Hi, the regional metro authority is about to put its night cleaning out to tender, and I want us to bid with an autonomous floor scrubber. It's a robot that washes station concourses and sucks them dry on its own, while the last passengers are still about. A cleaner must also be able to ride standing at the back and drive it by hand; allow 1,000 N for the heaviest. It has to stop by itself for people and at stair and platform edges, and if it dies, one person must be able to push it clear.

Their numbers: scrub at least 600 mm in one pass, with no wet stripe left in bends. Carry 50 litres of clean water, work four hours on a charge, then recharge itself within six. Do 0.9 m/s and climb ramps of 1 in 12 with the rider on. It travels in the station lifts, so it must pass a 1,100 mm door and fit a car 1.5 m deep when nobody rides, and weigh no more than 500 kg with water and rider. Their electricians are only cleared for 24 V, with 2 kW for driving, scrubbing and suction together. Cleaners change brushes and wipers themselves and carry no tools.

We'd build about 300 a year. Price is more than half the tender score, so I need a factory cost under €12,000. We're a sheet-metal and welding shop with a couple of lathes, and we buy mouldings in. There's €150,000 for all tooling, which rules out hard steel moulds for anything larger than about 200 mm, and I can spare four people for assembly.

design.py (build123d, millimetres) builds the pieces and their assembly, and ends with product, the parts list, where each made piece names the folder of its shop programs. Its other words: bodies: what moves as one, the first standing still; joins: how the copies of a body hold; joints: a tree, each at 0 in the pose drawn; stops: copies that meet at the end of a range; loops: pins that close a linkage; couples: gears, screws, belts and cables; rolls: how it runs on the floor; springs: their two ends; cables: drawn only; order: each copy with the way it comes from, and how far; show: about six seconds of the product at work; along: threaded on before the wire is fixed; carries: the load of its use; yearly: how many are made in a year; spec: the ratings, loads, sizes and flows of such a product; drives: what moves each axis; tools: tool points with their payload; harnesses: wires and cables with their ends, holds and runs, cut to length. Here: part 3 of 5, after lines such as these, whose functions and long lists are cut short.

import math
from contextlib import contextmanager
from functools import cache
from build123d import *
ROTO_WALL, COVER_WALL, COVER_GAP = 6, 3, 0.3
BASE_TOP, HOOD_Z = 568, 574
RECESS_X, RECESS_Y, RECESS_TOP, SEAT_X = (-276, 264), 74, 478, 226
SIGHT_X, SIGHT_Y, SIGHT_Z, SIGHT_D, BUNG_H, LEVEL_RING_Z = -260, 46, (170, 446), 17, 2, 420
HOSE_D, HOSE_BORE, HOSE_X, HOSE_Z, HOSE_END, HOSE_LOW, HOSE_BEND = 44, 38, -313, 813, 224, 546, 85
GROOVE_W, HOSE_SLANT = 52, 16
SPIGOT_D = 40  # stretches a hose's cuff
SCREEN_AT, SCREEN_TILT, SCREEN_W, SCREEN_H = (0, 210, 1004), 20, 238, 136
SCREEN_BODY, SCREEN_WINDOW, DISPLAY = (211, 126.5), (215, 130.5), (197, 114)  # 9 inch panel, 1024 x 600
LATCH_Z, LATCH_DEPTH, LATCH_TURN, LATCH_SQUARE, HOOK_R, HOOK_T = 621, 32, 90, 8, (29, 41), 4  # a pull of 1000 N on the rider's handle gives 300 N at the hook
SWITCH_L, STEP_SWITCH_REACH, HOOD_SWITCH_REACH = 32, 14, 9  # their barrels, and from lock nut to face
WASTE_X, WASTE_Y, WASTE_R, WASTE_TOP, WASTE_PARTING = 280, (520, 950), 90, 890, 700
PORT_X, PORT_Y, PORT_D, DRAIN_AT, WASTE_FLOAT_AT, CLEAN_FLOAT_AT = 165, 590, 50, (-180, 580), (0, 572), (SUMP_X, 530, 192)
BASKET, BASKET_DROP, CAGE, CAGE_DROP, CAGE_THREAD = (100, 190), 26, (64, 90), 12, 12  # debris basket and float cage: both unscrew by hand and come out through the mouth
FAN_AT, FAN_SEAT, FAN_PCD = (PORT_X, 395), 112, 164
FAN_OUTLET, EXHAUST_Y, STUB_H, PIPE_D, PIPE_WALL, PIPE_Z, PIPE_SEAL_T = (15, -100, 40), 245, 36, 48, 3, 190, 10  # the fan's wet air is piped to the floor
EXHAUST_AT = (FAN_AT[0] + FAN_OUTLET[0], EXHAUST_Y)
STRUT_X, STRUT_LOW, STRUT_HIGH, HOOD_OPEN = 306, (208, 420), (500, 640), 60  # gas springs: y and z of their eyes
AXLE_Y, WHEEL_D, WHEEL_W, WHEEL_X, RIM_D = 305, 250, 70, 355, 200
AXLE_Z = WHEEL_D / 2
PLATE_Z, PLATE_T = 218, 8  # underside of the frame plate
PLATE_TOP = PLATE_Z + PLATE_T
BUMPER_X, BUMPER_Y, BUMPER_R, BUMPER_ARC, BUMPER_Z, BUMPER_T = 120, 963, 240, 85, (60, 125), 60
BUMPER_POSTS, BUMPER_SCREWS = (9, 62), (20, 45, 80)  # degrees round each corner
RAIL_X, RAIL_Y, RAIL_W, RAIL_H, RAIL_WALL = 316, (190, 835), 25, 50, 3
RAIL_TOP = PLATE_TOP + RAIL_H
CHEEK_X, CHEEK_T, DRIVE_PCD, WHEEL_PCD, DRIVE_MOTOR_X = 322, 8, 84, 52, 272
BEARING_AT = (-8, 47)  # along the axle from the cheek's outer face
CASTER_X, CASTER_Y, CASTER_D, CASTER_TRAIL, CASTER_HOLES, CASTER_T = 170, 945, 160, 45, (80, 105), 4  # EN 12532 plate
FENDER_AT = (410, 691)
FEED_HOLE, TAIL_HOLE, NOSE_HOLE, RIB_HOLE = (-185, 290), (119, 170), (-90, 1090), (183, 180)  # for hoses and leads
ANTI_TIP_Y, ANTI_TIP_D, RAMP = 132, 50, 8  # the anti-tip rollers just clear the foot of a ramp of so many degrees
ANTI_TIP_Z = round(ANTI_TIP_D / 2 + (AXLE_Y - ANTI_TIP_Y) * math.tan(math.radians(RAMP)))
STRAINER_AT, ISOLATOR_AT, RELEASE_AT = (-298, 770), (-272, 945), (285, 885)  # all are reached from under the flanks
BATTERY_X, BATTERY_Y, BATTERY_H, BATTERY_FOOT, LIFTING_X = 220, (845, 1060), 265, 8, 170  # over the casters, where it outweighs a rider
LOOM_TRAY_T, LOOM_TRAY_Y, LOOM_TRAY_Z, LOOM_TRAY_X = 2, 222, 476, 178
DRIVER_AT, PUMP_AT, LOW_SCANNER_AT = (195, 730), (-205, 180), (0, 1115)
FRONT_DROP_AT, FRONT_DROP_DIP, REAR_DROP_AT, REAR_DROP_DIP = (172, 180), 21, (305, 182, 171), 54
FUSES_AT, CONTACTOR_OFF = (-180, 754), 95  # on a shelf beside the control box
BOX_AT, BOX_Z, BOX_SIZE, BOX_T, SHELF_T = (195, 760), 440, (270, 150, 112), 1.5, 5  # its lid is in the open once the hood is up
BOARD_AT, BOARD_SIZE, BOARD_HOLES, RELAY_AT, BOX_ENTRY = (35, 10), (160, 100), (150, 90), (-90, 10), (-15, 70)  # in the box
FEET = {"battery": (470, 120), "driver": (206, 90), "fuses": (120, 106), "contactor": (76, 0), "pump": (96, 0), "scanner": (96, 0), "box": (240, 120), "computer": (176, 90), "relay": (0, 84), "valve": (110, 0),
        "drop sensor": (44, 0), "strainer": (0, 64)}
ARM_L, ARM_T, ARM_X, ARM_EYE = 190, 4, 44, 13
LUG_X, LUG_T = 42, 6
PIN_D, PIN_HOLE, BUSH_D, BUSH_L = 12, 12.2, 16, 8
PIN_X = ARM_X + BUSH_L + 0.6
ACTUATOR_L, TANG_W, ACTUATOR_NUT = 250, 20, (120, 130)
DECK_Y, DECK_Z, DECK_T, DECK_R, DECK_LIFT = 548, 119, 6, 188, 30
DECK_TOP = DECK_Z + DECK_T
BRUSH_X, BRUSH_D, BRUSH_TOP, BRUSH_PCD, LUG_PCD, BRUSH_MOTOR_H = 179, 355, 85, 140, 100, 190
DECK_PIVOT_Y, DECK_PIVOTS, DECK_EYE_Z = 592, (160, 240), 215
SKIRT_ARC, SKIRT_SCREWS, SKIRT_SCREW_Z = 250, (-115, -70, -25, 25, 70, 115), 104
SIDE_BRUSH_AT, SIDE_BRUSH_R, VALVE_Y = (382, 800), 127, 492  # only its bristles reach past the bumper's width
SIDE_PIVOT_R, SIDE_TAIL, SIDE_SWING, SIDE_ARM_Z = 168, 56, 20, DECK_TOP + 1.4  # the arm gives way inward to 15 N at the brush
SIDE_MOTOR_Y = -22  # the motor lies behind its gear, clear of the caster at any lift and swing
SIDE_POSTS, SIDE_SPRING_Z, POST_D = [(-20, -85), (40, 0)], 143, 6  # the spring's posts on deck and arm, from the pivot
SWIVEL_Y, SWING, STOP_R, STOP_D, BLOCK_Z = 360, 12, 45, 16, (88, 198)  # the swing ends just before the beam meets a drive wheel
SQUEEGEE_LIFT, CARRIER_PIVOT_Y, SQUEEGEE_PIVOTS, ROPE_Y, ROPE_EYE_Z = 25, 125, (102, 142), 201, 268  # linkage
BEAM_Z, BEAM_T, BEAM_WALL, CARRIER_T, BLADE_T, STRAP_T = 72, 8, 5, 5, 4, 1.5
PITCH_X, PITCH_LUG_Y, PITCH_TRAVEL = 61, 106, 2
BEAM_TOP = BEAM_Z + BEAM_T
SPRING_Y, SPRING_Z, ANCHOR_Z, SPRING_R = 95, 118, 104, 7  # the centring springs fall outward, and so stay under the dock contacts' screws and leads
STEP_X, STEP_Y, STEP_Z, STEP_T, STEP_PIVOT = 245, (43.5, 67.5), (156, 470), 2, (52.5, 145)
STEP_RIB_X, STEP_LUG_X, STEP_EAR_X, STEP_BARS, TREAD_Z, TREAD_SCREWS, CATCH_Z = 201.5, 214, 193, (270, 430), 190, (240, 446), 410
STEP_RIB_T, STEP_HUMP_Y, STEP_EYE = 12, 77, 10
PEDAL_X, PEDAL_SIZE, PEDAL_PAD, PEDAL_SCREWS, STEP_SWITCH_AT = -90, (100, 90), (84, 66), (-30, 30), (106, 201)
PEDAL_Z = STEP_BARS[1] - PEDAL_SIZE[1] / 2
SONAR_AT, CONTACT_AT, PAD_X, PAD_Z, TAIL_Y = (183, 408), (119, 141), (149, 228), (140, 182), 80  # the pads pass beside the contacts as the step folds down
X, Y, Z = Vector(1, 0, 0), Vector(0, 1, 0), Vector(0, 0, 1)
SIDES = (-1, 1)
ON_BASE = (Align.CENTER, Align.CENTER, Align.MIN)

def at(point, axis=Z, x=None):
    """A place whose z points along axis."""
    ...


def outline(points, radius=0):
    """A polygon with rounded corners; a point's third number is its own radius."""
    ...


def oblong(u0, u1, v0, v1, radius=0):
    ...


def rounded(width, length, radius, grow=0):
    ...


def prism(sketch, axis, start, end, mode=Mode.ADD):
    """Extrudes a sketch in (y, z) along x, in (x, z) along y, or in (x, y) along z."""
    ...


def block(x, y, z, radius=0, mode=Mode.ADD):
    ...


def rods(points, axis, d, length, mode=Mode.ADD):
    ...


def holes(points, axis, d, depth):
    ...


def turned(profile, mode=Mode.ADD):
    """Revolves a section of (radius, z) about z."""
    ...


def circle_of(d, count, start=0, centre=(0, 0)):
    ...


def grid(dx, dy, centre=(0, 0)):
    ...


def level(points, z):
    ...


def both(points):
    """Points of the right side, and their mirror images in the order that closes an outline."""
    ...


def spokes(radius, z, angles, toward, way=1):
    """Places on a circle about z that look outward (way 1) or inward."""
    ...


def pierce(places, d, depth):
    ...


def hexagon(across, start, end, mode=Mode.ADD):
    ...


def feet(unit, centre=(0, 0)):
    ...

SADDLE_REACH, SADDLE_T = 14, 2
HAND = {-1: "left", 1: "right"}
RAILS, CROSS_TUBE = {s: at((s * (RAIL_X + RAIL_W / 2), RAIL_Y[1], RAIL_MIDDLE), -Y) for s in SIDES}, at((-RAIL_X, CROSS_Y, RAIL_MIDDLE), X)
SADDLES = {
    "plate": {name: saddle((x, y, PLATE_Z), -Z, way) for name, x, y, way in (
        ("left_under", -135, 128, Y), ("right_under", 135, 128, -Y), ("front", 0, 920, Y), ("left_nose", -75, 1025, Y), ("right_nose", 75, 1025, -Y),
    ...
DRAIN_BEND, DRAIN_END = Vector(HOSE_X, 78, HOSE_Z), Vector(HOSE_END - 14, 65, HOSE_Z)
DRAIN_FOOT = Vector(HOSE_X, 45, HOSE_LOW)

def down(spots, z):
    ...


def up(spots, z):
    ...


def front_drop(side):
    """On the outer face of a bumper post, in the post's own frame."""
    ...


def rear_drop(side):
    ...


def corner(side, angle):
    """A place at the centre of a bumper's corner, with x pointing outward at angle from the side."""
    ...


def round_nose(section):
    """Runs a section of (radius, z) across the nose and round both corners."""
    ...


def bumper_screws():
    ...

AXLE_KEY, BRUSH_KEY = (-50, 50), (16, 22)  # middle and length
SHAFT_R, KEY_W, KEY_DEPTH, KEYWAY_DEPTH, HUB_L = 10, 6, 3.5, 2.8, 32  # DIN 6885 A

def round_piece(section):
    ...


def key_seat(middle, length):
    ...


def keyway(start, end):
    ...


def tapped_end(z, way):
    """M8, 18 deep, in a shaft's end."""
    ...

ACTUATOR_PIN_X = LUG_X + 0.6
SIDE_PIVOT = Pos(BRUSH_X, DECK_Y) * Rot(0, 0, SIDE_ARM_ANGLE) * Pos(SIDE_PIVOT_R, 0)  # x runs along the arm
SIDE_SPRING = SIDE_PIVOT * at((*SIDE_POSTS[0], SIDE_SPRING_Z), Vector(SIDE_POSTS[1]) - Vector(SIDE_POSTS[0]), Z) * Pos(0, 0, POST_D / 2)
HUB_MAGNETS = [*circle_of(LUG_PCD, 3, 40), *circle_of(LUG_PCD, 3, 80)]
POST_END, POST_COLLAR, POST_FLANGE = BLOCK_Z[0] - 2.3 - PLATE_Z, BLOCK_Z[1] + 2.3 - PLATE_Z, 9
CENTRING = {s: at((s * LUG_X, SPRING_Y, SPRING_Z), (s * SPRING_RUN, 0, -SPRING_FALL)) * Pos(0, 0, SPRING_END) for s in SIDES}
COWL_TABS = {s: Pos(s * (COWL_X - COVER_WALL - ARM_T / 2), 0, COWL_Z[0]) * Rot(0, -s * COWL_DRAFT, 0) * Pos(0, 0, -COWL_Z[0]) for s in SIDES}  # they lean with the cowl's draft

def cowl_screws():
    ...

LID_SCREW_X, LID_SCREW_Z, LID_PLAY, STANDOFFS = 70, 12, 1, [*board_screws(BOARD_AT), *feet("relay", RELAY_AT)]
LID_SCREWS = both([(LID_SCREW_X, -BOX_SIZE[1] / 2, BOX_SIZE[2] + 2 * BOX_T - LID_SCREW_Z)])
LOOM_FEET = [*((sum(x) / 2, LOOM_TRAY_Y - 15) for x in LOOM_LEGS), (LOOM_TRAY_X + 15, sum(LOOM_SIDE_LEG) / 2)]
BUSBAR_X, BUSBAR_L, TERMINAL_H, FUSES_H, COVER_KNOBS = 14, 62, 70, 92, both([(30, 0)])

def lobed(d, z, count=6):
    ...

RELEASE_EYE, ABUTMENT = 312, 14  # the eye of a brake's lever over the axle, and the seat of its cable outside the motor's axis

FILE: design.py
def make_drive_case():
    z = DRIVE_MOTOR_X - CHEEK_X
    with BuildPart() as part:
        block((-50, 50), (-50, 50), (-92, -CHEEK_T), 14)  # bevel gearbox
        rods([(50, 0, z)], X, 78, 160)  # motor
        rods([(210, 0, z)], X, 72, 36)  # brake
        rods([(246, 0, z)], X, 56, 24)  # encoder
        block((222, 320), (-7, 7), (z - 39, z - 33), 5)  # release lever of the brake
        block((266, RELEASE_EYE + 8), (-8, 8), (z + ABUTMENT - 4, z + ABUTMENT), 3)  # seat for its cable
        holes([(RELEASE_EYE, 0, z - 40)], Z, 3, 60)
        holes([(0, 0, -92)], Z, 32.2, 90)
        holes([(0, 0, -9)], Z, 58, 1)
        holes(level(circle_of(DRIVE_PCD, 4, 45), -CHEEK_T), -Z, 8, 16)
    return part.part


def make_drive_output():
    with BuildPart() as part:
        turned([(10, -94), (16, -94), (16, -CHEEK_T), (10, -CHEEK_T)])
        keyway(-94, 0)
    return part.part


CASTER_AXLE = (-CASTER_TRAIL, CASTER_D / 2 - PLATE_Z)


def make_caster_plate():
    with BuildPart() as part:
        block((-54, 54), (-68, 68), (-CASTER_T, 0), 10)
        turned([(0, -CASTER_T), (38, -CASTER_T), (38, -18), (10, -18), (10, -30.2), (16, -30.2), (16, -35), (0, -35)])
        holes(level(grid(*CASTER_HOLES), 0), -Z, 9, CASTER_T)
    return part.part


def make_caster_fork():
    y, z = CASTER_AXLE
    with BuildPart() as part:
        prism(outline([(34, -18.1), (-44, -18.1), (y - 16, z - 14, 12), (y + 12, z - 14, 12), (34, -40, 20)]), "x", -29, 29)
        block((-24, 24), (-100, 100), (-200, -30.1), mode=Mode.SUBTRACT)
        holes([(0, 0, 0)], -Z, 20.1, 40)
        rods([(-32, y, z)], X, 12, 64)
    return part.part


def make_caster_wheel():
    r = CASTER_D / 2
    return round_piece([(6.05, -23.8), (20, -23.8), (24, -8), (r - 22, -8), (r - 18, -22), (r, -22, 8), (r, 22, 8), (r - 18, 22), (r - 22, 8), (24, 8), (20, 23.8), (6.05, 23.8)])


def make_actuator_case(travel):
    low, high = (z + run for z, run in zip(ACTUATOR_NUT, travel))
    with BuildPart() as part:
        turned([(10.1, 50), (16, 50), (16, 140), (21, 145), (21, 228), (0, 228), (0, high), (12.1, high), (12.1, low), (10.1, low)])
        prism(outline([(-12, 228), (12, 228), (12, ACTUATOR_L + 12, 11), (-12, ACTUATOR_L + 12, 11)]), "x", -TANG_W / 2, TANG_W / 2)
        holes([(-TANG_W, 0, ACTUATOR_L)], X, PIN_D, 2 * TANG_W)
        sockets("actuator")
    return part.part


def make_actuator_rod():
    low, high = ACTUATOR_NUT
    with BuildPart() as part:
        turned([(0, -12), (10, -12, 2), (10, low), (12, low), (12, high), (0, high)])
        holes([(-TANG_W, 0, 0)], X, PIN_D, 2 * TANG_W)
    return part.part


MOTOR_SADDLE_AT = SADDLES["motor"]["motor"].position - (BRUSH_X, DECK_Y, DECK_TOP)


def make_brush_motor():
    with BuildPart() as part:
        block((-62, 62), (-62, 62), (0, 10), 12)
        turned([(12.6, -4), (25, -4), (25, 0), (60, 0), (60, 62, 6), (54, 62), (54, BRUSH_MOTOR_H, 10), (0, BRUSH_MOTOR_H), (0, 40.1), (16.1, 40.1), (16.1, 29.9), (12.6, 29.9)])
        holes([(0, 0, 0)], Z, 25.2, 10)
        holes(level(circle_of(BRUSH_PCD, 4, 45), 0), Z, 6.6, 10)
        holes([MOTOR_SADDLE_AT], -Z, 5, 8)
    return part.part


def make_brush_shaft():
    with BuildPart() as part:
        turned([(0, 0.5), (9.99, 0.5), (9.99, 32), (12.5, 32), (12.5, 70), (16, 70), (16, 80), (0, 80)])
        key_seat(*BRUSH_KEY)
        tapped_end(0.5, Z)
    return part.part


def make_disc_brush():
    r, low = BRUSH_D / 2, DECK_LIFT - BRUSH_TOP
    with BuildPart() as part:
        turned([(25.2, 0), (36, 0), (36, -2), (64, -2), (64, 0), (85, 0), (92, -8), (112, -8), (118, 0), (r - 10, 0, 4), (r - 10, -20), (r - 14, -20), (r, low), (116, low), (116, -20), (25.2, -20)])
        holes(level(circle_of(LUG_PCD, 3), 0), -Z, 8.4, 14)
        holes(level(circle_of(206, 8), 0), -Z, 14, 20)  # the solution falls through
        with Locations(*spokes(145, low, range(0, 360, 15), 0)):  # gaps between the rows of bristles
            Box(5, 68, 80, mode=Mode.SUBTRACT)
    return part.part


def make_brush_keeper():
    with BuildPart() as part:
        turned([(36, -2), (64, -2), (64, 0), (36, 0)])
        holes(level(circle_of(LUG_PCD, 3), 0), -Z, 8.4, 2)
    return part.part


def make_side_motor():
    with BuildPart() as part:
        turned([(6.1, 0), (36, 0), (36, 34, 5), (0, 34), (0, 24.1), (9.1, 24.1), (9.1, 15.9), (6.1, 15.9)])
        rods([(-20, SIDE_MOTOR_Y, 25)], -X, 48, 105)
        holes(level(circle_of(50, 3), 0), Z, 6, 13)
    return part.part


def make_side_shaft():
    with BuildPart() as part:
        turned([(0, -35.5), (6, -35.5), (6, 16), (9, 16), (9, 24), (0, 24)])
        block((4.5, 7), (-7, 7), (-36, -16), mode=Mode.SUBTRACT)
        holes([(0, 0, -35.5)], Z, 6, 16)
    return part.part


def make_side_brush():
    low = DECK_LIFT - SIDE_ARM_Z - DECK_T
    with BuildPart() as part:
        turned([(3.3, -40), (20, -40), (26, -46), (35, -34), (30, -22), (16, -16), (3.3, -16)])
        with BuildPart(mode=Mode.SUBTRACT):
            rods([(0, 0, -36)], Z, 12.1, 20)
            block((4.55, 7), (-7, 7), (-36, -16), mode=Mode.SUBTRACT)
        with BuildPart(mode=Mode.PRIVATE) as tuft:
            root, tip = Vector(28, 0, -37), Vector(SIDE_BRUSH_R - 5.5, 0, low + 8.5)
            with Locations(at(root, tip - root)):
                Cone(2.6, 10, (tip - root).length, align=ON_BASE)
        with PolarLocations(0, 30):
            add(tuft.part)
    return part.part


STRUT_L = math.dist(STRUT_LOW, STRUT_HIGH)
STRUT_STROKE, STRUT_RESERVE = 260, 2  # the reserve keeps the piston off the bottom with the hood shut
STRUT_OUT = STRUT_STROKE - STRUT_RESERVE


def strut_eye(z):
    rods([(-9.8, 0, z)], X, 20, 19.6)
    holes([(-10, 0, z)], X, 10.1, 20)


def make_strut_tube():
    with BuildPart() as part:
        turned([(0, 6), (5, 6), (5, 20), (9.5, 20), (9.5, STRUT_OUT + 62), (4.05, STRUT_OUT + 62), (4.05, STRUT_OUT + 40), (8.05, STRUT_OUT + 40), (8.05, 30 - STRUT_RESERVE), (0, 30 - STRUT_RESERVE)])
        strut_eye(0)
    return part.part


def make_strut_rod():
    with BuildPart() as part:
        turned([(0, 30), (8, 30), (8, 40), (4, 40), (4, STRUT_L - 6), (0, STRUT_L - 6)])
        strut_eye(STRUT_L)
    return part.part


# ---- Bought electrics and plumbing
def footed(unit, t, hole, margin=8):
    """A unit's mounting plate, with its screw holes."""
    x, y = (v / 2 + margin for v in FEET[unit])
    block((-x, x), (-y, y), (0, t), 4)
    holes(level(feet(unit), 0), Z, hole, t)


DRIVER_STUDS = [(0, 46), (0, 24)]
FUSE_STUDS = {"left": ([(11, -32), (-11, -32)], X), "right": ([(58, -32), (36, -32)], X), "in": ([(62, -5), (62, 22)], Y), "charge": ([(-62, -5), (-62, 22)], -Y)}  # plus and minus, and the way their leads leave


# Sockets: width, height and depth by the plug's standard; then the plug, mouth and outward direction of each on its unit
SOCKET = {"MR60 3": (19, 8, 8), "XT60 2": (15.5, 8.2, 8), "XT90 2": (21, 10, 10), **{f"Micro-Fit 2x{n}": (3 * n + 0.9, 6.9, 6) for n in (1, 2, 3, 4, 5, 9)}, "Mini-Fit 2x3": (13.8, 9.6, 9), "pluggable 3.81 16": (61.8, 11, 6),
          "Mini-Fit 2x2": (9.6, 9.6, 9), "Superseal 2": (14, 13, 12), "RJ45": (13.5, 13, 13), "USB-A": (16, 8, 12), "USB-C": (12, 6.5, 6.5), "pluggable 3.81 12": (46.5, 11, 6), "SB175 2": (54, 25, 22)}

PORTS = {
    "Motor driver": {"brush": ("XT60 2", (0, -30, TERMINAL_H), Z), "fan": ("XT90 2", (-75, -48, TERMINAL_H), Z), "side": ("Mini-Fit 2x2", (30, -30, TERMINAL_H), Z),
                     "can": ("Micro-Fit 2x2", (-75, -20, TERMINAL_H), Z), "link": ("Micro-Fit 2x4", (-45, -10, TERMINAL_H), Z), "speed": ("Micro-Fit 2x5", (-42, -48, TERMINAL_H), Z),
                     **{("power", s): ("MR60 3", (s * 77, -62, 20), -Y) for s in SIDES}, **{("signal", s): ("Micro-Fit 2x4", (s * 77, -62, 48), -Y) for s in SIDES}},
    "Battery": {"power": ("SB175 2", (10, -50, BATTERY_H + 14), -X), "data": ("Micro-Fit 2x1", (-130, (BATTERY_Y[0] - BATTERY_Y[1]) / 2, 160), -Y)},
    "Fuse block": {"control": ("Mini-Fit 2x3", (-40, -45, 30), -Y)},
    "Contactor": {"coil": ("Micro-Fit 2x2", (-30, 0, 40), -X)},
    "Safety relay": {name: (f"pluggable 3.81 {pins}", (x, 0, 40), Z, Y) for name, pins, x in (("guards", 16, -32), ("motion", 16, -16), ("keys", 12, 0), ("stops", 12, 16), ("sensors", 12, 32))},
    "Computer": {name: (plug, (x, 62 * way, 28), Y * way) for name, plug, x, way in (("supply", "Micro-Fit 2x2", 60, -1), ("lan", "RJ45", 20, -1), ("left", "USB-A", -15, -1), ("nose", "USB-A", -66, 1), ("warning", "Micro-Fit 2x3", -46, 1),
                                                                                     ("io", "Micro-Fit 2x9", -20, 1), ("screen", "USB-C", 16, 1), ("scanner", "RJ45", 40, 1), ("right", "USB-A", 64, 1))},
    "Pump": {"motor": ("Superseal 2", (44, 0, 84), X)},
    "actuator": {"motor": ("Superseal 2", (0, 34, 219), Y)},
    "Suction fan": {"motor": ("XT90 2", (-56, 0, -48), -X)},
}


def sockets(unit):
    for plug, *mouth in PORTS[unit].values():
        width, height, depth = SOCKET[plug]
        with Locations(at(*mouth) * Rot(180, 0, 0)):
            Box(width + 3.4, height + 3.4, depth + 6, align=ON_BASE)
            Box(width + 0.4, height + 0.4, depth, align=ON_BASE, mode=Mode.SUBTRACT)
            Box(width / 2, 1.2, depth, align=ON_BASE)  # contacts


def make_battery():
    half, between_feet = (BATTERY_Y[1] - BATTERY_Y[0]) / 2, CASTER_X + CASTER_HOLES[0] / 2 + 6
    with BuildPart() as part:
        for x, y in feet("battery"):
            block((x - 20 + math.copysign(8, -x), x + 20 + math.copysign(8, -x)), (y - 12, y + 12), (0, BATTERY_FOOT), 4)
        holes(level(feet("battery"), 0), Z, 9, BATTERY_FOOT)
        block((-BATTERY_X, BATTERY_X), (-half, half), (0, BATTERY_H), 8)
        block((-between_feet, between_feet), (-half, half), (0, 2), mode=Mode.SUBTRACT)  # on its feet it clears the tips of the casters' screws
        sockets("Battery")
        holes(both([(LIFTING_X, 0, BATTERY_H)]), -Z, 8, 16)  # for lifting eyes
    return part.part


def make_motor_driver():
    with BuildPart() as part:
        footed("driver", 6, 6.6)
        block((-95, 95), (-62, 62), (0, TERMINAL_H), 6)
        with Locations(*[(x, 62, 32) for x in range(-72, 73, 12)]):  # cooling fins
            Box(6, 14, 50, mode=Mode.SUBTRACT)
        rods(level(DRIVER_STUDS, TERMINAL_H), Z, 6, 12)
        sockets("Motor driver")
    return part.part


def make_fuse_block():
    with BuildPart() as part:
        footed("fuses", 6, 6.6)
        block((-75, 75), (-45, 45), (0, TERMINAL_H), 5)
        block((-44, 44), (-16, 16), (TERMINAL_H, FUSES_H), 4)  # holder of the fuses
        rods(level([p for pair, _ in FUSE_STUDS.values() for p in pair], TERMINAL_H), Z, 6, 12)
        sockets("Fuse block")
        holes(both([(BUSBAR_X, CONTACTOR_OFF - BUSBAR_L, TERMINAL_H)]), -Z, 6, 12)
        holes(level(COVER_KNOBS, FUSES_H), -Z, 6, 14)
    return part.part


def make_contactor():
    with BuildPart() as part:
        footed("contactor", 6, 6.6)
        rods([(0, 0, 0)], Z, 58, TERMINAL_H)
        holes(both([(BUSBAR_X, 0, TERMINAL_H)]), -Z, 6, 12)
        sockets("Contactor")
    return part.part


def make_safety_relay():
    with BuildPart() as part:
        footed("relay", 1.6, 3.4, 5)
        block((-41, 41), (-36, 36), (0, 40), 2)
        sockets("Safety relay")
    return part.part


def make_computer():
    with BuildPart() as part:
        footed("computer", 3, 5.5, 7)
        block((-80, 80), (-62, 62), (0, 60), 4)
        with Locations(*[(x, 0, 60) for x in range(-66, 67, 12)]):
            Box(6, 124, 16, mode=Mode.SUBTRACT)
        sockets("Computer")
    return part.part


LOW_SCANNER_R, DROP_EYE = 40, 14


def make_low_scanner():
    with BuildPart() as part:
        footed("scanner", 6, 6.6)
        block((-LOW_SCANNER_R, LOW_SCANNER_R), (-LOW_SCANNER_R, LOW_SCANNER_R), (0, 54), 8)
        turned([(0, 54), (LOW_SCANNER_R - 3, 54), (LOW_SCANNER_R - 8, 90, 3), (0, 90)])
    return part.part


def make_drop_sensor():
    with BuildPart() as part:
        footed("drop sensor", 6, 6.6)
        block((-14, 14), (-12, 12), (0, DROP_EYE + 7), 3)
        holes(both([(6, 12, DROP_EYE)]), -Y, 8, 1)  # lenses
    return part.part


ISOLATOR_STUDS = {s: (0, s * 22, 34) for s in SIDES}


def make_isolator():
    with BuildPart() as part:
        block((-24, 24), (-22, 22), (0, 48), 6)
        rods([(0, 0, 0)], -Z, 22, 20)
        for s, foot in ISOLATOR_STUDS.items():
            rods([foot], Y * s, 8, 14)
        prism(outline(both([(5, -20), (5, -24), (10, -26), (10, -48, 4)])), "y", -3, 3)  # key
    return part.part


RELEASE_L = 46


def make_release_handle():
    with BuildPart() as part:  # pulled and turned, it stays out
        panel_part([(14, 0), (14, 4), (4, 4), (4, 24), (0, 24)], depth=RELEASE_L)
        prism(oblong(-7, 7, 20, 32, 5), "y", -26, 26)
    return part.part


def make_bumper():
    low, top = BUMPER_Z
    with BuildPart() as part:
        round_nose(outline([(BUMPER_R, low), (BUMPER_R + BUMPER_T, low, 20), (BUMPER_R + BUMPER_T, top, 20), (BUMPER_R, top)]))
        pierce(bumper_screws(), 6, LUG_T + 12)
    return part.part


def make_pedal():
    with BuildPart() as part:
        prism(rounded(*PEDAL_SIZE, 4), "y", STEP_Y[0], STEP_Y[1] - 0.5)
        holes(pedal_screws(), -Z, 5, 12)
    return part.part


def pedal_screws():
    return [(x, sum(STEP_Y) / 2, PEDAL_SIZE[1] / 2) for x in PEDAL_SCREWS]


def make_pedal_pad():
    with BuildPart() as part:
        prism(rounded(*PEDAL_PAD, 8), "y", STEP_Y[1] - 0.5, STEP_Y[1] + STEP_T + 3)
    return part.part


def make_barrel_switch(reach):
    with BuildPart() as part:
        rods([(0, 0, -reach)], Z, 12, SWITCH_L)
        hexagon(17, 0, 4)
    return part.part


def make_dock_contact():
    with BuildPart() as part:
        block((-27, 27), (-10, 10), (0, 37), 4)
        fillet(part.faces().sort_by(Axis.Z)[-1].edges(), 2)
        holes(both([(19, 0, 0)]), Z, 5, 12)
    return part.part


PUMP_H = 150


def make_pump():
    with BuildPart() as part:
        footed("pump", 6, 6.6)
        rods([(0, 0, 0)], Z, 62, 100)
        block((-34, 34), (-34, 34), (100, PUMP_H - 12), 12)
        rods(both([(20, 0, PUMP_H - 12)]), Z, 14, 12)
        sockets("Pump")
    return part.part


STRAINER_PORT, BOWL_AT = (24, -30, 20), 42


def make_strainer():
    x, y, z = STRAINER_PORT
    with BuildPart() as part:
        footed("strainer", 6, 6.6)
        turned([(0, 0), (21, 0), (21, BOWL_AT), (18, BOWL_AT), (18, BOWL_AT + 10), (0, BOWL_AT + 10)])
        block((-x - 8, x + 8), (-8, 8), (z - 8, z + 8), 3)
        rods(both([STRAINER_PORT]), Y, 14, -y)
        block((x - 3, x + 3), (y + 2, y + 14), (z, z + 26), 2)  # shut-off tap
        for s in SIDES:
            holes([(s * x, y, z)], Y, 7, 2 - y)
            holes([(s * (x + 2), 0, z)], X * -s, 7.5, x - 7)
            holes([(s * 10, 0, BOWL_AT + 10)], -Z, 8, BOWL_AT + 12 - z)
    return part.part


def make_strainer_bowl():
    return round_piece([(18, 0), (21, 0), (21, 52, 8), (0, 52), (0, 49), (18, 49, 5)])


VALVE_INLET = (-72, 0, 40)


def make_valve():
    with BuildPart() as part:
        block((-98, 98), (-10, 10), (0, 14), 6)  # spray bar
        block((-20, 20), (-15, 15), (0, 58), 4)  # coil
        rods([VALVE_INLET], -Z, 14, 30)
        rods(both([(90, 0, 0)]), -Z, 10, 20)
        holes(both([(90, 0, -20)]), Z, 4, 27)
        holes(level(feet("valve"), 0), Z, 6.6, 14)
    return part.part


def make_float_switch(length):
    top = 28 - length
    return round_piece([(0, 12), (7, 12), (7, 4), (14, 4), (14, 0), (10, 0), (10, -10), (4, -10), (4, top), (9, top), (9, -length, 3), (0, -length)])


def make_fan_case():
    with BuildPart() as part:
        turned([(0, -96), (44, -96, 6), (50, 0), (72, 0), (72, 76, 10), (SPIGOT_D / 2, 80), (SPIGOT_D / 2, 106, 2), (16, 106), (16, 72), (68, 70), (68, 4), (5.05, 4), (5.05, -19.9), (20.1, -19.9), (20.1, -70.1), (0, -70.1)])
        with BuildSketch():
            RectangleRounded(136, 136, 10)
            Circle(60, mode=Mode.SUBTRACT)
        extrude(amount=3)
        holes(level(circle_of(FAN_PCD, 4, 45), 0), Z, 5.5, 3)
        rods([FAN_OUTLET], Y, SPIGOT_D, 50)
        holes([FAN_OUTLET], Y, 32, 55)
        holes([(0, 0, 4)], Z, 136, 66)
        x, y, z = FAN_OUTLET
        for bar in (-5.5, 5.5):  # guards in inlet and outlet
            block((bar - 1, bar + 1), (-17, 17), (74, 78))
            block((x + bar - 1, x + bar + 1), (y + 4, y + 8), (z - 17, z + 17))
        sockets("Suction fan")
    return part.part


def make_fan_rotor():
    with BuildPart() as part:
        turned([(0, -70), (20, -70), (20, -20), (5, -20), (5, 30), (62, 30), (62, 33), (0, 33)])
        with Locations((0, 0, 33)), PolarLocations(40, 9):
            Box(42, 1.5, 28, rotation=(0, 0, 25), align=ON_BASE)
    return part.part


ELBOW_H, ELBOW_L, DRAIN_DROP = 34, 56, HOOD_Z - HOSE_LOW


def make_elbow(neck, height, depth):
    """A weld-in elbow for 38 mm hose, which leaves toward -y."""
    with BuildPart() as part:
        turned([(0, height + 21), (21, height + 21, 8), (21, 4), (neck / 2 + 7, 4), (neck / 2 + 7, 0), (neck / 2, 0), (neck / 2, -depth), (0, -depth)])
        rods([(0, 0, height)], -Y, SPIGOT_D, ELBOW_L)
        holes([(0, 0, height)], -Y, 32, ELBOW_L)
        holes([(0, 0, height + 17)], -Z, 33, height + 17 + depth)
    return part.part


def make_basket(d, length, open_top=False):
    """A slotted cup that screws onto an elbow's neck."""
    r = d / 2
    with BuildPart() as part:
        turned([(PORT_D / 2, 0), (r, 0), (r, -length, 6), (0, -length), (0, 3 - length), (r - 3, 3 - length, 3), (r - 3, -CAGE_THREAD), (PORT_D / 2, -CAGE_THREAD)])
        with Locations((0, 0, -length / 2 - 4)), PolarLocations(r, round(d / 5)):
            Box(12, 7, length - 30, mode=Mode.SUBTRACT)
        if open_top:
            with BuildSketch():
                Circle(r - 3)
                Circle(PORT_D / 2 + 4, mode=Mode.SUBTRACT)
                Rectangle(d, 10, mode=Mode.SUBTRACT)
            extrude(amount=-CAGE_THREAD, mode=Mode.SUBTRACT)
    return part.part


def make_ribbed_hose(way, bends, cuffs):
    """Corrugated 38 mm hose along the corners in way, with plain cuffs of the given lengths."""
    corners = [Vector(p) for p in way]
    with BuildLine() as path:
        last = corners[0]
        for before, corner, after, radius in zip(corners, corners[1:], corners[2:], bends):
            into, out = (corner - before).normalized(), (after - corner).normalized()
            short = radius * math.tan(math.radians(into.get_angle(out)) / 2)
            Line(last, corner - into * short)
            TangentArc(corner - into * short, last := corner + out * short, tangent=into)
        Line(last, corners[-1])
    line = path.wire()
    count = 2 * round((line.length - sum(cuffs)) / 11)
    stations = [0, *((cuffs[0] + (line.length - sum(cuffs)) * k / count) / line.length for k in range(count + 1)), 1]
    places, side = [], Vector(1, 0, 0.3)
    for t in stations:
        places.append(at(line @ t, line % t, side))
        side = Plane(places[-1]).x_dir
    outer = [p * Wire.make_circle(HOSE_D / 2 - 1.8 * (k % 2 == 0 and 0 < k <= count)) for k, p in enumerate(places)]
    inner = [p * Wire.make_circle(HOSE_BORE / 2) for p in places]
    with BuildPart() as part:
        walls = [*Shell.make_loft(outer, ruled=True).faces(), *Shell.make_loft(inner, ruled=True).faces()]
        add(Solid(Shell([*walls, *(Face(outer[k], [inner[k]]) for k in (0, -1))])))
    return part.part


DRAIN_START = (DRAIN_AT[0], DRAIN_AT[1] - ELBOW_L + 24, HOSE_LOW)
DRAIN_TURN = 45 + (DRAIN_AT[0] - HOSE_X) / math.tan(math.radians(HOSE_SLANT))
FAN_HOSE = [(PORT_X, PORT_Y - ELBOW_L + 24, WASTE_TOP + ELBOW_H), (*FAN_AT, WASTE_TOP + ELBOW_H), (*FAN_AT, HOOD_Z + FAN_SEAT + 82)]
EXHAUST_Z = HOOD_Z + FAN_SEAT + FAN_OUTLET[2]
EXHAUST_HOSE = [(EXHAUST_AT[0], FAN_AT[1] + FAN_OUTLET[1] + 24, EXHAUST_Z), (*EXHAUST_AT, EXHAUST_Z), (*EXHAUST_AT, HOOD_Z + STUB_H - 24)]


def make_drain_hose():
    return make_ribbed_hose([DRAIN_START, (DRAIN_AT[0], DRAIN_TURN, HOSE_LOW), DRAIN_FOOT, DRAIN_BEND, DRAIN_END], (80, 34, HOSE_BEND), (28, 100))


def make_fan_hose():
    return make_ribbed_hose(FAN_HOSE, (60,), (28, 28))


def make_exhaust_hose():
    return make_ribbed_hose(EXHAUST_HOSE, (45,), (28, 28))


# ---- Bought fittings on the outside
def make_drain_cap():
    with BuildPart() as part:
        turned([(0, 10), (25, 10, 3), (25, -26), (HOSE_D / 2, -26), (HOSE_D / 2, 0), (0, 0)])
        with Locations(at((0, 34, -12), X)):  # the cap's strap
            Torus(13, 2)
        holes([(0, 0, 0)], -Z, HOSE_D, 30)
    return part.part


def make_sight_elbow():
    reach = RECESS_Y - BUNG_H - SIGHT_Y
    with BuildPart() as part:
        turned([(0, -ROTO_WALL - 2), (5, -ROTO_WALL - 2), (5, 0), (7, 0), (7, reach + 7, 3), (0, reach + 7)])
        rods([(0, 0, reach)], X, 12, 36)
        holes([(0, 0, reach)], X, 6, 36)
        holes([(0, 0, reach + 4)], -Z, 7, 60)
    return part.part


def make_filler_neck():
    return round_piece([(13, -ROTO_WALL), (16, -ROTO_WALL), (16, 0), (21, 0), (21, 3), (19, 3), (19, 15), (13, 15)])


def make_filler_cap():
    with BuildPart() as part:
        turned([(0, 4), (30, 4), (30, 10), (20, 10), (20, 23, 2), (16, 23), (15, 21), (0, 21)])
        lobed(64, (10, 20), 8)
        holes([(0, 0, 4)], Z, 38, 11)
    return part.part


def make_scanner():
    with BuildPart() as part:
        turned([(0, 0), (51.5, 0), (51.5, 6), (50, 6), (50, 48), (0, 48)])
        prism(outline([(-14, 0), (14, 0), (0, 14, 5)]), "y", -57, -46)  # hump over its cable
        holes(both([(36, 0, 0)]), Z, 5, 10)
    return part.part


def make_scanner_cap():
    return round_piece([(0, 48), (51.5, 48), (51.5, 63, 3), (0, 63)])


def make_touchscreen():
    with BuildPart() as part:
        block((-SCREEN_W / 2, SCREEN_W / 2), (-SCREEN_H / 2, SCREEN_H / 2), (0, 2.5), 7)
        prism(rounded(*SCREEN_BODY, 6), "z", -22, 0)
        add(make_display(), mode=Mode.SUBTRACT)
    return part.part


def make_display():
    with BuildPart() as part:
        prism(rounded(*DISPLAY, 0), "z", 1, 2.5)
    return part.part


def panel_part(front, d=22, depth=26):
    """A threaded barrel behind a panel, with the section front before it."""
    turned([(0, -depth), (d / 2, -depth), (d / 2, 0), *front])


def make_stop_button():
    with BuildPart() as part:
        panel_part([(15, 0), (15, 6), (9, 6), (9, 14), (20, 14), (20, 22, 5), (0, 25)], depth=40)
    return part.part


def make_key_switch():
    with BuildPart() as part:
        panel_part([(15, 0), (14, 6), (7, 6), (7, 16), (0, 16)], depth=40)
        prism(outline([(-7, 14), (7, 14), (14, 38, 6), (-14, 38, 6)]), "y", -3, 3)
    return part.part


def make_mode_switch():
    with BuildPart() as part:
        panel_part([(14, 0), (13, 6), (4, 8), (3, 20), (0, 20)], depth=40)
        with Locations(at((0, 0, 32), Y)):
            Torus(14, 2.5)
    return part.part


def make_push_button():
    with BuildPart() as part:
        panel_part([(7.5, 0), (7, 2), (4.5, 2), (4.5, 3.5), (0, 3.5)], 12, 20)
    return part.part


def make_beacon():
    with BuildPart() as part:
        panel_part([(20, 0), (20, 6), (18, 6), (17, 26, 14), (0, 26)])
    return part.part


def make_sounder():
    with BuildPart() as part:
        panel_part([(15, 0), (15, 10, 2), (3, 10), (3, 6), (0, 6)])
    return part.part


def make_latch_housing():
    with BuildPart() as part:
        panel_part([(14, 0), (13, 4), (0, 4)], depth=LATCH_DEPTH)
        holes([(0, 0, 4)], -Z, 12.1, LATCH_DEPTH + 4)
        with BuildPart(mode=Mode.SUBTRACT):  # the spindle's lug turns a quarter in here
            rods([(0, 0, -10.1)], Z, 18, 6.2)
            block((-1.5, 10), (-10, 1.5), (-11, 0), mode=Mode.INTERSECT)
    return part.part


def make_latch_spindle():
    shoulder, half = -LATCH_DEPTH - 0.5, LATCH_SQUARE / 2
    with BuildPart() as part:
        turned([(0, shoulder), (6, shoulder), (6, 4.2), (11, 4.2), (10, 10), (0, 10)])
        block((0, 8.5), (-1.5, 1.5), (-10, -4))
        block((-half, half), (-half, half), (shoulder - HOOK_T + 0.3, shoulder))
        prism(outline(both([(9, 8), (17, 14, 2), (17, 24, 5)])), "y", -3, 3)  # wing
        holes([(0, 0, shoulder - HOOK_T)], Z, 6, 15)
    return part.part


def make_camera():
    with BuildPart() as part:
        panel_part([(15, 0), (14, 2), (6, 2), (5, 1), (0, 1)], depth=22)
    return part.part


def make_range_sensor():
    with BuildPart() as part:
        panel_part([(13, 0), (12, 2), (7, 2), (7, 0), (0, 0)], depth=20)
    return part.part


def make_steering_encoder():
    with BuildPart() as part:
        panel_part([(14, 0), (14, 3), (5.05, 3), (5.05, -9.9), (7.1, -9.9), (7.1, -16.1), (0, -16.1)], depth=34)
    return part.part


def make_steering_shaft():
    with BuildPart() as part:
        turned([(0, -16), (7, -16), (7, -10), (5, -10), (5, 20), (0, 20)])
        block((4, 6), (-6, 6), (5, 20), mode=Mode.SUBTRACT)
        holes([(0, 0, 20)], -Z, 5, 10)
    return part.part


def make_spinner():
    return round_piece([(0, -9), (2, -9), (2, 0), (6, 0), (4, 8), (5.5, 22, 3), (0, 22)])


def make_handle(first, second):
    ends = [(place * Pos(0, shift, 1)).position for place, shift in ((first, 16), (second, -16))]
    ups = [Plane(place).z_dir for place in (first, second)]
    with BuildPart() as part:
        with BuildLine() as bow:
            Bezier(ends[0], ends[0] + ups[0] * 48, ends[1] + ups[1] * 48, ends[1])
        with BuildSketch(Plane(ends[0], z_dir=ups[0])):
            Circle(7)
        sweep(path=bow.line)
        for place, shift in ((first, 9), (second, -9)):
            extrude(place * Pos(0, shift) * oblong(-11, 11, -18, 18, 10), 4)
        pierce([first, second], 6.6, 5)
    return part.part


# ---- Where each copy goes, in the order of assembly
PLACES, BODIES, JOINS, STEPS = {}, {"chassis": []}, [], [[]]


def copy(piece, place, body="chassis"):
    PLACES.setdefault(piece, []).append(place)
    name = f"{piece}-{len(PLACES[piece])}"
    BODIES.setdefault(body, []).append(name)
    return name


def put(names, way=None, **words):
    """A step of the order; way leads from the place outward, in one move or a list of them."""
    moves = {} if way is None else {"path": way} if isinstance(way, list) else {"from": way.normalized(), "travel": round(way.length)}
    STEPS[-1].append({"put": names, **moves, **words})
    return names


def fit(piece, place, way=None, body="chassis", **joins):
    name = copy(piece, place, body)
    put([name], way)
    JOINS.extend([name, other, kind] for kind, others in joins.items() for other in ([others] if isinstance(others, str) else others))
    return name


def drive_in(piece, places, body="chassis", travel=35, **joins):
    """Copies that each go in along their own axis."""
    steps = {}
    for place in places:
        steps.setdefault(tuple(round(v, 6) + 0 for v in Plane(place).z_dir), []).append(copy(piece, place, body))
    names = [name for way, step in steps.items() for name in put(step, Vector(way) * travel)]
    JOINS.extend([name, other, kind] for name in names for kind, other in joins.items())
    return names


@contextmanager
def bench(group, way, **words):
    """What is built aside, and then fitted as one."""
    STEPS.append([])
    yield
    steps = STEPS.pop()
    STEPS[-1].append({"group": group, "steps": steps})
    put(["@" + group], way, **words)


def lug_pair(piece, place, way, body="chassis", x=LUG_X - LUG_T, t=LUG_T, **joins):
    return [fit(piece, Pos(u, 0) * place, way, body, **joins) for u in (-x - t, x)]


def lift_arm(body, y, z):
    with bench(body, -Z * 260):
        arm = fit("Lift arm", Pos(0, y, z), None, body)
        drive_in("Arm bush", [at((s * ARM_X, y + v, z), X * s) for s in SIDES for v in (0, ARM_L)], body, -14, press=arm)


def link_pin(y, z, body, out, piece="Link pin", x=PIN_X, aside=()):
    fit(piece, at((x, y, z), X), [X * 122, *aside, out * 300], body)
    fit("Pin clip", at((-x - 1.12, y, z), X, -out), out * 25, body)


def spacers(y, z, body, way):
    for s in SIDES:
        fit("Pin spacer", at((s * (TANG_W / 2 + 0.2), y, z), X * s), way, body)


def end_screw(place, body):
    drive_in("End washer", [place], body)
    drive_in("Button screw M8x16", [place * Pos(0, 0, 4)], body)


def bolt_through(d, length, places, grip, body="chassis", room=35):
    """Button screws with lock nuts, where the sheet is too thin or soft for a thread."""
    drive_in(f"Button screw M{d}x{length}", places, body)
    drive_in(f"Lock nut M{d}", [p * at((0, 0, -grip), -Z) for p in places], body, room)


def bolt_down(piece, unit, spot, screw="Cap screw M6x12", t=6, way=Z * 330, screw_way=35):
    name = fit(piece, Pos(*spot, PLATE_TOP), way)
    drive_in(screw, down(feet(unit, spot), PLATE_TOP + t), travel=screw_way)
    return name


def panel_fit(pieces, place, wall, body, nut="Panel nut M22"):
    names = put([copy(piece, place, on or body) for piece, on in pieces], Plane(place).z_dir * 50)
    drive_in(nut, [place * Pos(0, 0, -wall) * Rot(180, 0, 0)], body, 42)
    return names[0]


def weld_inserts(inserts, tank, body):
    for d, places in inserts.items():
        drive_in(f"Insert M{d}", places, body, weld=tank)


def push_in(piece, length, place, tank, body):
    bung, = drive_in("Large bung", [place], body, press=tank)
    drive_in(piece, [place * Pos(0, 0, BUNG_H)], body, length + 18, press=bung)


TIES = {}


def tie_mount(name, on, point, normal, along, body="chassis", way=None):
    TIES[name] = fit("Tie mount", at(point, normal, Vector(along).cross(normal)), way or normal * 15, body, glue=on), Vector(point), normal, Vector(along).normalized()


def lay_saddles(saddles, body="chassis"):
    for name, place in saddles.items():
        TIES[name] = *drive_in("Cable saddle", [place], body, 15), (place * Pos(SADDLE_REACH, 0)).position, Plane(place).z_dir, Plane(place).y_dir
    return [place * Pos(0, 0, SADDLE_T) for place in saddles.values()]


def screw_saddles(saddles, body="chassis"):
    drive_in("Button screw M5x8", lay_saddles(saddles, body), body, 15)


WHEELS = {s: at((s * CHEEK_X, AXLE_Y, AXLE_Z), X * s, Z) for s in SIDES}
MAST_Y, SWIVEL_PIVOT_Y, BATTERY_AT = DECK_PIVOT_Y + ARM_L, CARRIER_PIVOT_Y + ARM_L, (0, sum(BATTERY_Y) / 2)
BOX, FUSES, NOSE = Pos(*BOX_AT, BOX_Z), Pos(*FUSES_AT, BOX_Z) * Rot(0, 0, 90), Pos(0, BUMPER_Y)
STRAINER_PLACE = at((*STRAINER_AT, PLATE_Z), -Z, -X)


def weld_frame():
    """MIG welds throughout, in a jig whose pins keep each pair of lugs in line."""
    plate = fit("Frame plate", Pos(0, 0, PLATE_Z))
    rails = [fit("Frame rail", place, Z * 80, weld=plate) for place in RAILS.values()]
    cross = fit("Cross tube", CROSS_TUBE, Z * 80, weld=[plate, *rails])
    lug_pair("Deck mast", Pos(), Z * 200, weld=cross)
    posts = lug_pair("Lift post", Pos(0, ROPE_Y, PLATE_TOP), Z * 80, weld=plate)
    fit("Lift guide", Pos(0, ROPE_Y, ROPE_EYE_Z + 70), Z * 220, weld=posts)
    for x, rail in zip((-RAIL_X - CHEEK_T, RAIL_X), rails):
        fit("Strut post", Pos(x, STRUT_LOW[0], RAIL_TOP), Z * 80, weld=rail)
    lug_pair("Wheel cheek", Pos(0, AXLE_Y, AXLE_Z), -Z * 80, x=CHEEK_X - CHEEK_T, t=CHEEK_T, weld=plate)
    lugs = lug_pair("Step lug", Pos(), -Z * 80, x=STEP_LUG_X, t=CHEEK_T, weld=plate)
    for turn, lug, x in zip((180, 0), lugs, (-STEP_EAR_X - CHEEK_T, STEP_EAR_X)):
        tail = fit("Tail plate", Pos(0, TAIL_Y + LUG_T / 2) * Rot(0, 0, turn), -Z * 120, weld=[plate, lug])
        fit("Step ear", Pos(x, 0), -Y * 60, weld=tail)
    fit("Box shelf", BOX, Z * 80, weld=[plate, cross])
    fit("Fuse shelf", Pos(*FUSES_AT, BOX_Z), Z * 80, weld=[plate, cross])
    fit("Exhaust pipe", Pos(*EXHAUST_AT, PIPE_Z), Z * 80, weld=plate)
    hangers = [fit("Bumper post", NOSE * corner(s, a), -Z * 80, weld=plate) for s in SIDES for a in BUMPER_POSTS]
    fit("Bumper band", NOSE, -Z * 80, weld=hangers)
    drive_in("Weld boss", up([FENDER_AT], PLATE_Z), weld=plate)
    for turn in (180, 0):
        fit("Sensor tab", Pos(0, REAR_DROP_AT[1] + LUG_T / 2) * Rot(0, 0, turn), -Z * 80, weld=plate)
    fit("Strainer guard", Pos(*STRAINER_AT, PLATE_Z), -Z * 80, weld=plate)
    for place in COWL_TABS.values():
        fit("Cowl tab", place, -Y * 80, weld=plate)


def fit_saddles():
    for host in ("plate", "rails", "cross tube", "rib", "mast", "post"):
        screw_saddles(SADDLES[host])
    drive_in("Button screw M5x6", lay_saddles(SADDLES["shelf"]))  # short, to clear the control box


def fit_running_gear():
    fit("Fender roller", at((*FENDER_AT, PLATE_Z - 8.2), -Z), -Z * 30, "fender roller")
    drive_in("Roller screw", up([FENDER_AT], PLATE_Z - 24))
    for s, hub in WHEELS.items():
        wheel, out = f"{HAND[s]} wheel", X * s
        put([copy("Drive gearmotor", hub), copy("Drive output", hub, wheel)], -Z * 340)
        with bench(f"{HAND[s]} hub", out * 130):
            housing = fit("Bearing housing", hub)
            rings = []
            for z, way in zip(BEARING_AT[::-1], (out, -out)):
                if rings:
                    fit("Bearing spacer", hub * Pos(0, 0, z + 12), way * 70, wheel)
                rings.append(put([copy("Bearing outer ring", hub * Pos(0, 0, z)), copy("Bearing inner ring", hub * Pos(0, 0, z), wheel)], way * 30))
            fit("Shaft seal", hub * Pos(0, 0, BEARING_AT[1] + 12.5), out * 20, press=housing)
            axle = fit("Axle", hub, out * 180, wheel, press=[inner for _, inner in rings])
            JOINS.extend([outer, housing, "press"] for outer, _ in rings)
            fit("Axle key", hub * Pos(SHAFT_R - KEY_DEPTH, 0, AXLE_KEY[0]), Z * 60, wheel)
        drive_in("Cap screw M8x30", [hub * p for p in down(circle_of(DRIVE_PCD, 4, 45), 10)], travel=120)
        end_screw(hub * at((0, 0, -94), -Z), wheel)
        with bench(wheel, out * 90):
            rim = fit("Rim", hub, None, wheel)
            JOINS.append([*put([copy("Tyre", hub * Pos(0, 0, WHEEL_X - CHEEK_X), wheel)], in_place="poured"), rim, "overmould"])  # cured on the rim, in its mould
        drive_in("Button screw M8x20", [hub * p for p in down(circle_of(WHEEL_PCD, 4), 88)], wheel)
        caster = Pos(s * CASTER_X, CASTER_Y, PLATE_Z)
        put([copy("Caster plate", caster), copy("Caster fork", caster, f"{HAND[s]} caster"), copy("Caster wheel", caster * at((0, *CASTER_AXLE), X), f"{HAND[s]} caster wheel")], -Z * 100)
        drive_in("Cap screw M8x12", [caster * p for p in up(grid(*CASTER_HOLES), -CASTER_T)])


def fit_deck():
    ram = Pos(0, DECK_Y, DECK_EYE_Z) * Rot(0, 0, 180)
    put([copy("Deck actuator", ram, "deck actuator"), copy("Deck actuator rod", ram, "deck rod")], Z * 320)
    spacers(DECK_Y, DECK_EYE_Z + ACTUATOR_L, "chassis", Z * 60)
    link_pin(DECK_Y, DECK_EYE_Z + ACTUATOR_L, "chassis", Z, "Actuator pin", ACTUATOR_PIN_X)
    for body, z, out in zip(("deck upper arm", "deck lower arm"), DECK_PIVOTS[::-1], (Z, -Z)):
        lift_arm(body, DECK_PIVOT_Y, z)
        link_pin(MAST_Y, z, "chassis", out, aside=[-Y * 150])
    discs = {s: Pos(s * BRUSH_X, DECK_Y) * Rot(0, 0, 90 - 90 * s) for s in SIDES}
    side = Pos(*SIDE_BRUSH_AT, SIDE_ARM_Z + DECK_T)
    with bench("deck", -Z * 270):
        plate = fit("Deck plate", Pos(0, DECK_Y, DECK_Z), None, "deck")
        lug_pair("Deck cheek", Pos(), Z * 60, "deck", weld=plate)
        for disc in discs.values():
            fit("Deck band", disc, -Z * 60, "deck", weld=plate)
        for disc in discs.values():
            fit("Deck skirt", disc, -Z * 100, "deck")
            fit("Skirt strap", disc, -Z * 100, "deck")
            drive_in("Button screw M5x10", [disc * p for p in spokes(DECK_R + STRAP_T, SKIRT_SCREW_Z, SKIRT_SCREWS, 0)], "deck")
        screw_saddles(SADDLES["deck"], "deck")
        arm = SIDE_PIVOT * Pos(0, 0, SIDE_ARM_Z)
        with bench("side arm", Z * 60):
            drive_in("Arm bush", [arm], "side arm", -14, press=fit("Side arm", arm, None, "side arm"))
            drive_in("Short spring post", [arm * Pos(*SIDE_POSTS[1], DECK_T)], "side arm")
        drive_in("Pivot screw", [SIDE_PIVOT * Pos(0, 0, DECK_TOP + 10)], "deck")
        drive_in("Tail screw", [SIDE_PIVOT * Pos(-SIDE_TAIL, 0, DECK_TOP + 8)], "deck")
        drive_in("Long spring post", [SIDE_PIVOT * Pos(*SIDE_POSTS[0], DECK_TOP)], "deck")
        fit("Side spring", SIDE_SPRING, Z * 40, "deck")
        put([copy("Side motor", side, "side arm"), copy("Side motor shaft", side, "side brush")], Z * 80)
        drive_in("Button screw M6x16", [side * p for p in up(circle_of(50, 3), -DECK_T)], "side arm")
        fit("Side brush", side, -Z * 100, "side brush")
        drive_in("Hatch knob", [side * at((0, 0, -40), -Z)], "side brush")
        fit("Solenoid valve", Pos(0, VALVE_Y, DECK_TOP), Z * 150, "deck")
        drive_in("Cap screw M6x20", down(feet("valve", (0, VALVE_Y)), DECK_TOP + 14), "deck")
    spacers(DECK_Y, DECK_EYE_Z, "deck", [-Y * 45, Z * 300])
    link_pin(DECK_Y, DECK_EYE_Z, "deck", Z, "Actuator pin", ACTUATOR_PIN_X)
    for z in DECK_PIVOTS:
        link_pin(DECK_PIVOT_Y, z, "deck", Z)
    for s, disc in discs.items():
        brush, hub = f"{HAND[s]} brush", disc * Pos(0, 0, BRUSH_TOP)
        with bench(f"{HAND[s]} brush motor", Z * 400):
            put([copy("Brush motor", disc * Pos(0, 0, DECK_TOP), "deck"), copy("Brush motor shaft", hub, brush)])
            fit("Brush key", hub * Pos(SHAFT_R - KEY_DEPTH, 0, BRUSH_KEY[0]), X * s * 70, brush)
        drive_in("Cap screw M6x16", [disc * p for p in down(circle_of(BRUSH_PCD, 4, 45), DECK_TOP + 10)], "deck")
        with bench(f"{HAND[s]} brush hub", -Z * 120):
            name = fit("Brush hub", hub, None, brush)
            drive_in("Driving pin", [hub * p for p in up(circle_of(LUG_PCD, 3), 10)], brush, press=name)
            magnets = drive_in("Magnet", [hub * p for p in up(HUB_MAGNETS, 3)], brush, glue=name)
        end_screw(hub * at((0, 0, 0), -Z), brush)
        _, keeper = put([copy("Disc brush", hub, brush), copy("Brush keeper", hub, brush)], -Z * 90)
        JOINS.extend([keeper, name, "magnet"] for name in magnets)
    screw_saddles(SADDLES["motor"], "deck")

def fit_squeegee_linkage():
    swivel = Pos(0, SWIVEL_Y)
    fit("Swivel post", swivel * Pos(0, 0, PLATE_Z), -Z * 230)
    drive_in("Cap screw M6x16", up(circle_of(50, 4, 45, (0, SWIVEL_Y)), PLATE_Z - POST_FLANGE))
    with bench("swivel", -Z * 230):
        name = fit("Swivel block", swivel, None, "swivel")
        drive_in("Swivel bush", [swivel * at((0, 0, z), way) for z, way in zip(BLOCK_Z, (Z, -Z))], "swivel", -30, press=name)
        drive_in("Stop pin", [swivel * Pos(0, -STOP_R, BLOCK_Z[1] - 23)], "swivel", press=name)
    end_screw(swivel * at((0, 0, PLATE_Z + POST_END), -Z), "chassis")
    for body, z in zip(("squeegee upper arm", "squeegee lower arm"), SQUEEGEE_PIVOTS[::-1]):
        lift_arm(body, CARRIER_PIVOT_Y, z)
        link_pin(SWIVEL_PIVOT_Y, z, "swivel", -Z)
    with bench("carrier", -Z * 170):
        plate = fit("Carrier plate", Pos(0, 0, BEAM_TOP), None, "squeegee")
        lug_pair("Carrier cheek", Pos(), Z * 60, "squeegee", weld=plate)
        drive_in("Pitch lug", [Pos(s * PITCH_X, PITCH_LUG_Y) for s in SIDES], "squeegee", weld=plate)
    low, high = SQUEEGEE_PIVOTS
    link_pin(CARRIER_PIVOT_Y, high, "squeegee", -Z, aside=[X * 10])
    fit("Pitch pin", at((0, CARRIER_PIVOT_Y, low), X), [X * 143, -Z * 300], "squeegee")
    for s in SIDES:  # each nut locks its screw to the lug
        fit("Nut M6", at((s * PITCH_X, PITCH_LUG_Y + CARRIER_T, low), Y), [X * s * 30, -Z * 100], "squeegee")
    drive_in("Cap screw M6x30", [at((s * PITCH_X, PITCH_LUG_Y, low), -Y) for s in SIDES], "squeegee")
    for s in SIDES:
        fit("Centring spring", CENTRING[s], -Y * 150)
        drive_in("Spring anchor", [at((s * (STEP_LUG_X + CHEEK_T), SPRING_Y, ANCHOR_Z), X * s)])
        axle = at((s * STEP_LUG_X, ANTI_TIP_Y, ANTI_TIP_Z), X * -s)
        fit("Anti-tip roller", axle * Pos(0, 0, 10), -Z * 80, f"{HAND[s]} anti-tip roller")
        drive_in("Anti-tip screw", [axle * Pos(0, 0, 20)], travel=45)


def fit_electrics():
    drive_in("Plate grommet", down([FEED_HOLE, NOSE_HOLE, *both([TAIL_HOLE])], PLATE_Z), travel=20)
    drive_in("Plate grommet", [at((s * STEP_LUG_X, *RIB_HOLE), X * s) for s in SIDES], travel=20)
    drive_in("Lead grommet", [at(p, Y) for p in both([(CONTACT_AT[0] + 30, TAIL_Y, 180)])], travel=20)
    for spot in both([DRIVER_AT])[::-1]:
        bolt_down("Motor driver", "driver", spot, way=[Z * 100, -Y * 130, Z * 250], screw_way=300)
    contactor = FUSES * Pos(0, CONTACTOR_OFF)
    for piece, unit, place in (("Fuse block", "fuses", FUSES), ("Contactor", "contactor", contactor)):
        fit(piece, place, Z * 130)
        drive_in("Cap screw M6x12", [place * p for p in down(feet(unit), 6)])
    bars = [contactor * Pos(s * BUSBAR_X, 0, TERMINAL_H) for s in SIDES]
    drive_in("Busbar", bars)
    drive_in("Cap screw M6x12", [bar * Pos(0, y, 3) for bar in bars for y in (0, -BUSBAR_L)])
    with bench("control box", Z * 330):
        box = fit("Control box", BOX)
        drive_in("Standoff", [BOX * p for p in down(STANDOFFS, 0)], travel=-15, press=box)
        drive_in("Clinch nut", [BOX * at(p, Y) * Pos(0, 0, BOX_T) for p in LID_SCREWS], travel=10, press=box)
        fit("Box grommet", BOX * at((BOX_ENTRY[0], -BOX_SIZE[1] / 2, BOX_ENTRY[1]), Y), -Y * 20)
        fit("Controller board", BOX * Pos(*BOARD_AT, 8), Z * 120)
        fit("Safety relay", BOX * Pos(*RELAY_AT, 8), Z * 120)
        drive_in("Cap screw M3x6", [BOX * p for p in down(STANDOFFS, 9.6)])
    drive_in("Button screw M5x8", down(feet("box", BOX_AT), BOX_Z + BOX_T))
    fit_gas_springs()
    with bench("loom tray", Z * 350):
        fit("Loom tray", Pos())
        grip = SADDLE_T + LOOM_TRAY_T
        bolt_through(5, 12, [p * at((0, 0, -grip), -Z) if Plane(p).z_dir == -Z else p for p in lay_saddles(SADDLES["loom tray"])], grip, room=15)  # no nut stands among the looms on top
    drive_in("Cap screw M6x12", down(LOOM_FEET, PLATE_TOP + LOOM_TRAY_T))
    ram = Pos(0, ROPE_Y, ROPE_EYE_Z)
    put([copy("Squeegee actuator", ram), copy("Squeegee actuator rod", ram, "squeegee rod")], Z * 300)
    spacers(ROPE_Y, ROPE_EYE_Z + ACTUATOR_L, "chassis", Z * 60)
    link_pin(ROPE_Y, ROPE_EYE_Z + ACTUATOR_L, "chassis", Z, "Actuator pin", ACTUATOR_PIN_X)
    fit("Low scanner", at((*LOW_SCANNER_AT, PLATE_Z), -Z), -Z * 230)
    drive_in("Cap screw M6x12", up(feet("scanner", LOW_SCANNER_AT), PLATE_Z - 6))
    for place in (*(NOSE * corner(s, BUMPER_POSTS[1]) * front_drop(s) for s in SIDES), *map(rear_drop, SIDES)):
        fit("Drop sensor", place, [Plane(place).z_dir * 5, -Z * 230])
        drive_in("Cap screw M6x12", [place * p for p in down(feet("drop sensor"), 6)], travel=20)
    fit("Isolator", Pos(*ISOLATOR_AT, PLATE_TOP), Z * 330)
    drive_in("Panel nut M22", up([ISOLATOR_AT], PLATE_Z), travel=45)
    for spot in both([RELEASE_AT])[::-1]:
        panel_fit([("Release handle", None)], at((*spot, PLATE_Z), -Z, Y), PLATE_T, "chassis")
    put([copy("Strainer", STRAINER_PLACE), copy("Strainer bowl", STRAINER_PLACE * Pos(0, 0, BOWL_AT))], -Z * 120)
    drive_in("Cap screw M6x12", up(feet("strainer", STRAINER_AT), PLATE_Z - 6))
    bolt_down("Pump", "pump", PUMP_AT)
    fit("Bumper", NOSE, Y * 300)
    drive_in("Cap screw M6x16", [NOSE * p for p in bumper_screws()], travel=20)
    for s in SIDES:
        x, z = s * CONTACT_AT[0], CONTACT_AT[1]
        fit("Dock contact", at((x, TAIL_Y, z), -Y), -Y * 60)
        drive_in("Button screw M5x16", [at((x + u, TAIL_Y + LUG_T, z), Y) for u in (-19, 19)], travel=20)


def fit_step():
    fit("Hose cowl", Pos(), -Y * 90)
    drive_in("Button screw M4x8", cowl_screws(), travel=20)
    with bench("step", -Y * 120):
        panel = fit("Step panel", Pos(0, STEP_Y[0]), None, "step")
        ribs = lug_pair("Step rib", Pos(), Y * 40, "step", x=STEP_RIB_X, t=STEP_RIB_T, weld=panel)
        for z in STEP_BARS:
            fit("Step bar", Pos(0, 0, z), Y * 40, "step", weld=[panel, *ribs])
        drive_in("Weld stud", SADDLES["step"].values(), "step", weld=panel)
        drive_in("Lock nut M5", lay_saddles(SADDLES["step"], "step"), "step")
        for s, x in zip(SIDES, (-PAD_X[1], PAD_X[0])):
            panel_fit([("Range sensor", None), ("Range sensor face", None)], at((s * SONAR_AT[0], STEP_Y[0] - STEP_T, SONAR_AT[1]), -Y), STEP_T, "step")
            fit("Step pad", Pos(x, STEP_Y[0] - STEP_T), -Y * 20, "step", glue=panel)
        pedal = Pos(PEDAL_X, 0, PEDAL_Z)
        put([copy("Pedal", pedal, "step"), copy("Pedal pad", pedal, "step")], Y * 40)
        drive_in("Button screw M5x16", [pedal * Pos(p) * Pos(0, 0, LUG_T) for p in pedal_screws()], "step")
    heads = [at((s * (STEP_LUG_X + CHEEK_T + 0.3), *STEP_PIVOT), X * s) for s in SIDES]
    drive_in("Step screw", heads, travel=45)
    drive_in("Lock nut M8", [head * at((0, 0, -30), -Z) for head in heads], travel=20)
    fit("Step tread", Pos(0, STEP_Y[1]), [Y * 6, Z * 300], "step")
    drive_in("Button screw M4x8", [at(p, Y) for p in both([(STEP_RIB_X + STEP_RIB_T / 2, STEP_Y[1] + STEP_T, z) for z in TREAD_SCREWS])], "step")
    drive_in("Step switch", [at((STEP_SWITCH_AT[0], TAIL_Y + LUG_T, STEP_SWITCH_AT[1]), Y)], travel=20)


STRUTS = {s: at((s * STRUT_X, *STRUT_LOW), Vector(0, *STRUT_HIGH) - Vector(0, *STRUT_LOW)) for s in SIDES}
